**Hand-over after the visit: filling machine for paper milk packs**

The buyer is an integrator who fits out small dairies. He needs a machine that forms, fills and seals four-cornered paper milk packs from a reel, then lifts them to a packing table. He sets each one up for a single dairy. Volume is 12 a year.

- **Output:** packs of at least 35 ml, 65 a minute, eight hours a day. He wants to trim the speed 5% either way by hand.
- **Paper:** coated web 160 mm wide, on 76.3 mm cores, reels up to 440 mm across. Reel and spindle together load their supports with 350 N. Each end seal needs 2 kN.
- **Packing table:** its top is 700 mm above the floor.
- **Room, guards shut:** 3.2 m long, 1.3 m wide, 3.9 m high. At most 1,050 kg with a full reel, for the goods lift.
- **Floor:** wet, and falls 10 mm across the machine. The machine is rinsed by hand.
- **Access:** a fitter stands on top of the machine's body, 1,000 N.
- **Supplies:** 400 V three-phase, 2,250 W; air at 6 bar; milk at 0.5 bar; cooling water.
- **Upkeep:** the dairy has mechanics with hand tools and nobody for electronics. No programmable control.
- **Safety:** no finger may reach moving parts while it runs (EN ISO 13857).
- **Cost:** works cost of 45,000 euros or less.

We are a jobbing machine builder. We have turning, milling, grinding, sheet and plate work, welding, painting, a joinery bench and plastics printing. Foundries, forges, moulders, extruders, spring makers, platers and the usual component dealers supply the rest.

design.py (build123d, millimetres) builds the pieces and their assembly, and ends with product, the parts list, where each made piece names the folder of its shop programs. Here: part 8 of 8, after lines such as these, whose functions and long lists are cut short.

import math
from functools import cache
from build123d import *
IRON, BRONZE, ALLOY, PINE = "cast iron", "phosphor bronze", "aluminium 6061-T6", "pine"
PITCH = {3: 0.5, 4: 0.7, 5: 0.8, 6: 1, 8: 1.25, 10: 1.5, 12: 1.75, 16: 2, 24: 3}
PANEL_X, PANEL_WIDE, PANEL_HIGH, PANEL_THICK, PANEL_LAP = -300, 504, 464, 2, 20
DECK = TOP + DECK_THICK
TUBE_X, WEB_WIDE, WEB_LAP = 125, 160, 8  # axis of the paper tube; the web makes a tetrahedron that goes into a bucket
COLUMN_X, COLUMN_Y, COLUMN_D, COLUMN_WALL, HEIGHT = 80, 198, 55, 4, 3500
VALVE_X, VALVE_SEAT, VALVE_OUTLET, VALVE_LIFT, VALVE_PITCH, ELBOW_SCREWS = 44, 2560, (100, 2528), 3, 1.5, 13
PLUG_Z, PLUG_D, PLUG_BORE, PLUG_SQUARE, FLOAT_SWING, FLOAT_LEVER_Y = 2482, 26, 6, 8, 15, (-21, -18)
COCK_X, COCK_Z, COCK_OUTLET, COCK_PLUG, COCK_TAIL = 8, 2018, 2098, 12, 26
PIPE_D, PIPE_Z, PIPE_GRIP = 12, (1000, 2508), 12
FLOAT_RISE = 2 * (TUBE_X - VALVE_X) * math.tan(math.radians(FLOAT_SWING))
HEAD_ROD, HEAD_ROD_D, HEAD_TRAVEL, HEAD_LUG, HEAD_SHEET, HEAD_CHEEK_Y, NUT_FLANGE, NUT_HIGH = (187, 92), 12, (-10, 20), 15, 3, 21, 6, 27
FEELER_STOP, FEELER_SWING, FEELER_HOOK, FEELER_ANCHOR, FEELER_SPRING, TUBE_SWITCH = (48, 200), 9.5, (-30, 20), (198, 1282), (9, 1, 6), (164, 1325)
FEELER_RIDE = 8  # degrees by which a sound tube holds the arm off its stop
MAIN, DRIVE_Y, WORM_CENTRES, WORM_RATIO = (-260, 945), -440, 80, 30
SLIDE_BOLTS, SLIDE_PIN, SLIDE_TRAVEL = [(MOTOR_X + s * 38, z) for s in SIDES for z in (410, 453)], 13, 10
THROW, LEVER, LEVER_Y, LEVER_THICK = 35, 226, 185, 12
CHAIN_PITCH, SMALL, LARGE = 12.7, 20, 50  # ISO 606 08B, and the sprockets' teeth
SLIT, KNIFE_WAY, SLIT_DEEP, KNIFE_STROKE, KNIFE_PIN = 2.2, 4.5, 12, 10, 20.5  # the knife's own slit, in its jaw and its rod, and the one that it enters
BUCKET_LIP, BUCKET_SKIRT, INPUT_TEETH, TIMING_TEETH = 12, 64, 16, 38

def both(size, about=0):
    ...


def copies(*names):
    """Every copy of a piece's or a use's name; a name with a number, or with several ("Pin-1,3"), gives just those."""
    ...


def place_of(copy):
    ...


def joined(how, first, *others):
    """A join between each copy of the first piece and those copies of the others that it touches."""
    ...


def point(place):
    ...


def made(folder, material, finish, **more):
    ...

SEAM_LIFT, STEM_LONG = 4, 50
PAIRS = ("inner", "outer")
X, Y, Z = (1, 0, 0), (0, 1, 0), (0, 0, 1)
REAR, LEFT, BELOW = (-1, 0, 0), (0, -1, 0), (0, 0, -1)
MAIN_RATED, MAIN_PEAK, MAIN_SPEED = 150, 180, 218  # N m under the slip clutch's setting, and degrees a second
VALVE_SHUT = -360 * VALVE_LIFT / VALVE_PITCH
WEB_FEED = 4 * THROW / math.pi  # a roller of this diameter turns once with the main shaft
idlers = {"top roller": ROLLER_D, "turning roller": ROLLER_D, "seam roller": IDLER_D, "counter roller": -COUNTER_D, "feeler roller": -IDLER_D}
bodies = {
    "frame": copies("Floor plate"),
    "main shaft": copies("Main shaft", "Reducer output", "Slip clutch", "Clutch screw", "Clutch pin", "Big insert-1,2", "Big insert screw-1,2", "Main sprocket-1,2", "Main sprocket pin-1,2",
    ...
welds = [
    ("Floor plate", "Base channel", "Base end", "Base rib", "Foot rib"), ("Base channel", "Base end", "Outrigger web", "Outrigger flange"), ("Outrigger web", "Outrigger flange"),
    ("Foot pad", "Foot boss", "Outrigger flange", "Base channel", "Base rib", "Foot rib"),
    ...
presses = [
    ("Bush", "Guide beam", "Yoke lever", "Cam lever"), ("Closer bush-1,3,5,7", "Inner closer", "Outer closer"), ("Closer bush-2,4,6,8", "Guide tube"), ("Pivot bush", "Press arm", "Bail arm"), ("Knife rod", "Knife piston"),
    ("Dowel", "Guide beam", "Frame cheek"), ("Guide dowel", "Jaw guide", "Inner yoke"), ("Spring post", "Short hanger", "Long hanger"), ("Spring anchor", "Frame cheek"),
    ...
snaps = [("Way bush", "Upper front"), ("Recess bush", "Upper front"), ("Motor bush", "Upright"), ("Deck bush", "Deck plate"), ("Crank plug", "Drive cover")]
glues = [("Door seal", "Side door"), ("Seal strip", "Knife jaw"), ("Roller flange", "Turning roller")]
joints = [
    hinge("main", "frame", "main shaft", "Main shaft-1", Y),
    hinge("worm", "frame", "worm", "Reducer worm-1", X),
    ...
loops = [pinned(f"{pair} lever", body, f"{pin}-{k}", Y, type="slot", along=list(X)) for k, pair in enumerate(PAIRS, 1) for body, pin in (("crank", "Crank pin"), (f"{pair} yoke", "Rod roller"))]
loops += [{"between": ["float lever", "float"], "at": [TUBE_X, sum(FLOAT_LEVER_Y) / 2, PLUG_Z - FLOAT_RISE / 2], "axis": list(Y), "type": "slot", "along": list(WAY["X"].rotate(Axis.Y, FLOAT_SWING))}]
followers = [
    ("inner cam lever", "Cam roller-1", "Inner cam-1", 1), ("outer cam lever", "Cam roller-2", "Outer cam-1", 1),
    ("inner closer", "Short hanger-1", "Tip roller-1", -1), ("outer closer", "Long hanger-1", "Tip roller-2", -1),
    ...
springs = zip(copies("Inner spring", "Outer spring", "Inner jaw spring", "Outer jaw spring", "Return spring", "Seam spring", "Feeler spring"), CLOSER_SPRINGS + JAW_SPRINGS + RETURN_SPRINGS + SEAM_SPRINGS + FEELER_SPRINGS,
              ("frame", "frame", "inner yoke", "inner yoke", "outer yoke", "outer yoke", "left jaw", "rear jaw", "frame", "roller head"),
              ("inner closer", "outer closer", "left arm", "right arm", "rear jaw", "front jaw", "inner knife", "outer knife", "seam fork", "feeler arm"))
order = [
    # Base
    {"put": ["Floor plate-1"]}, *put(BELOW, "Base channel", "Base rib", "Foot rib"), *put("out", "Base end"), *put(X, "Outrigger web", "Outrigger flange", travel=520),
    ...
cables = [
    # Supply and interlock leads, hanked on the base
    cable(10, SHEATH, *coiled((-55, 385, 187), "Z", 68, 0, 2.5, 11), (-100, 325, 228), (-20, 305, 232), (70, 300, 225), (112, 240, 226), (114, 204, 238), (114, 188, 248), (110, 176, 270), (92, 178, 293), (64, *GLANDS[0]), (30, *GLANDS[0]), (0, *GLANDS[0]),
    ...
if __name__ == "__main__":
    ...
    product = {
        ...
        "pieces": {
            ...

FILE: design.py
            "Chain guard screw": {"bought": "ISO7045 M6x12"},
            "Near skid": made("near_skid", PINE, "pine"),
            "Far skid": made("far_skid", PINE, "pine"),
            "Sleeper": made("sleeper", PINE, "pine"),
            "Skid screw": {"bought": "WOOD 6x120"},
            "Near post": made("near_post", PINE, "pine"),
            "Far post": made("far_post", PINE, "pine"),
            "Lap screw": {"bought": "WOOD 6x60"},
            "Top rail": made("top_rail", PINE, "pine"),
            "Rail screw": {"bought": "WOOD 6x100"},
        },
        "bodies": bodies,
        # Socket screws are class 12.9. Screws, studs and followers in the gear frame, yokes, jaws and buckets are set with thread-locking compound, which is not listed
        "joins": [join for how, lots in (("weld", welds), ("press", presses), ("snap", snaps), ("glue", glues), ("crimp", [("Pipe elbow", "Filling pipe")])) for names in lots for join in joined(how, *names)],
        # With the jaws hung and level and its screws tight, each jaw guide's two dowel holes are drilled on into the yoke and reamed 4 H7 through both; the guides are then marked for their sides
        "tolerances": {"together": [["Inner yoke", "Jaw guide"]]},
        "joints": joints,
        "loops": loops,
        "stops": [{"joint": joint, "at": end, "between": copies(*pair)} for joint, end, *pair in (
            ("seam fork", 0, "Seam roller", "Counter roller"), ("seam fork", -SEAM_LIFT, "Seam fork", "Seam heater bar"), ("float", 0, "Float", "Float stop-1"), ("float", round(FLOAT_RISE, 1), "Float", "Float stop-2"),
            ("roller head", HEAD_TRAVEL[0], "Guard top", "Head lug-1"), ("roller head", HEAD_TRAVEL[1], "Head hood", "Head lug-2"), *[("feeler arm", end, "Feeler arm", "Feeler stop") for end in (0, FEELER_SWING)],
            *[("motor slide", end, "Motor slide", "Slide bolt-1") for end in both(SLIDE_TRAVEL)], ("valve wheel", VALVE_SHUT, "Valve wheel", "Product valve"))],
        "couples": [
            {"follows": "worm", "drive": "main", "ratio": WORM_RATIO, "between": ["Reducer worm-1", "Reducer output-1"], "unit": True},
            {"follows": "rotor", "drive": "worm", "between": ["Variator pulley-1", "Reducer pulley-1"], "belt": "Belt-1"},
            {"follows": "crank", "drive": "main", "between": ["Main sprocket-3", "Main sprocket-2"], "belt": "Crank chain-1"},
            {"follows": "countershaft", "drive": "main", "ratio": SMALL / LARGE, "between": ["Counter sprocket-1", "Main sprocket-1"], "belt": "Down chain-1"},
            {"follows": "tail shaft", "drive": "countershaft", "ratio": SMALL / INPUT_TEETH, "between": ["Input sprocket-1", "Output sprocket-1"], "belt": "Conveyor drive chain-1"},
            {"follows": "head shaft", "drive": "tail shaft", "between": ["Timing sprocket-2", "Timing sprocket-1"], "belt": "Timing chain-1"},
            {"follows": "motor slide", "drive": "speed wheel", "ratio": -PITCH[12] / 360, "between": ["Slide lug-1", "Jack screw-1"]},
            {"follows": "roller head", "drive": "head wheel", "ratio": -PITCH[12] / 360, "between": ["Head nut-1", "Head spindle-1"]},
        ],
        "followers": [{"joint": joint, "between": touching, "toward": way} for joint, *touching, way in followers],
        "springs": [{"copy": copy, "from": [first, point(place)], "to": [second, point(place * Pos(0, 0, long))]} for copy, (place, long), first, second in springs],
        "drives": [
            {"joint": "main", "by": ["Motor stator-1", "Motor rotor-1"], "rated": MAIN_RATED, "peak": MAIN_PEAK, "speed": MAIN_SPEED, "brake": True},
            *[{"joint": f"{pair} knife", "by": [f"Knife cylinder-{k}", f"Knife piston-{k}"], "rated": 430, "peak": 460, "speed": 200} for k, pair in enumerate(PAIRS, 1)],
        ],
        "tools": [{"on": jaw, "at": point(place_of(jaw)), "payload_kg": 0.1} for jaw in copies("Knife jaw")],
        # 400 V three-phase, 6 A: gland, main switch, power strip with the earth bar, fuse block. Motor and brake, 2.7 A: first contactor with its overload relay, and back through the strip, where the motor takes its earth.
        # 42 V, 23 A: transformer, three 10 A fuses, second contactor, three thermostats; 7 A each to the right jaw and the front jaw and 8.3 A to the seam's air heater, with their thermocouples.
        # 24 V, 2 A: transformer, fuse, stop relay. Either stop button, either guard switch or the tube switch opens the relay, which drops both contactors: the brake goes on and the heat off. It stays open until the heat button resets it.
        # HEAT resets the relay and latches the second contactor alone; INCH runs the motor while it is held, and bridges the tube switch for threading; START latches the motor on, once the jaws' thermostats are ready and the downstream contact is made.
        # The first contactor's auxiliary contact enables the seam thermostat, so that no hot air blows on standing paper.
        # The cam switch on the main shaft works the two knife valves through the control strip.
        "cables": cables,
        "order": order,

        "show": [
            {"move": {"drive cover": -100, "float": 30, "feeler arm": FEELER_RIDE, "head wheel": -720}, "seconds": 0.8},
            *[{"move": {"main": turn, "reel": -turn / 8, **{name: round(turn * WEB_FEED / d) for name, d in idlers.items()}, **knife}, "seconds": (turn - before) / 72, "steady": True} for before, turn, knife in (
                (0, 50, {}), (50, 70, {"inner knife": KNIFE_STROKE}), (70, 90, {"inner knife": 0}),
                (90, 230, {}), (230, 250, {"outer knife": KNIFE_STROKE}), (250, 270, {"outer knife": 0}), (270, 360, {}))],
            {"move": {"drive cover": 0, "valve wheel": VALVE_SHUT, "air cock": 90, "float": 0, "feeler arm": 0}, "seconds": 0.8},
        ],
        "spec": {
            "size": [None, None, HEIGHT],
            "grams": 814000,
            "volts": 400, "watts": 2250,
            "hot": {element: degrees for name, degrees in (("Jaw element", 250), ("Seam element", 540)) for element in copies(name)},
            "flows": [
                *[{"of": "milk", "bar": 0.5, "in": [VALVE_X - 37, 0, PLUG_Z], "out": [TUBE_X, 0, PIPE_Z[0] + 3], "open": {joint: 0}, "shut": {joint: shut}, "bore": 5} for joint, shut in (("valve wheel", VALVE_SHUT), ("float", round(FLOAT_RISE, 1)))],
                {"of": "air", "bar": 6, **{mouth: [COCK_X, COCK_TAIL - COLUMN_Y - 2, z] for mouth, z in (("in", COCK_Z), ("out", COCK_OUTLET))}, "open": {"air cock": 0}, "shut": {"air cock": 90}, "bore": 3},
            ],
            "work": [{"drive": "main", "by": "motor", "out": f"{pair} yoke", "travel": 2 * THROW, "newtons": 500, "rated": 1000 * MAIN_RATED} for pair in PAIRS],
            "loads": [{"on": "Heated jaw-1", "newtons": 2000, "way": list(Y)}, {"on": "Reel spindle-1", "newtons": 350, "way": list(BELOW)}, {"on": "Deck plate-1", "newtons": 1000, "way": list(BELOW), "at": [PANEL_X, 400, DECK]}],
        },
    }
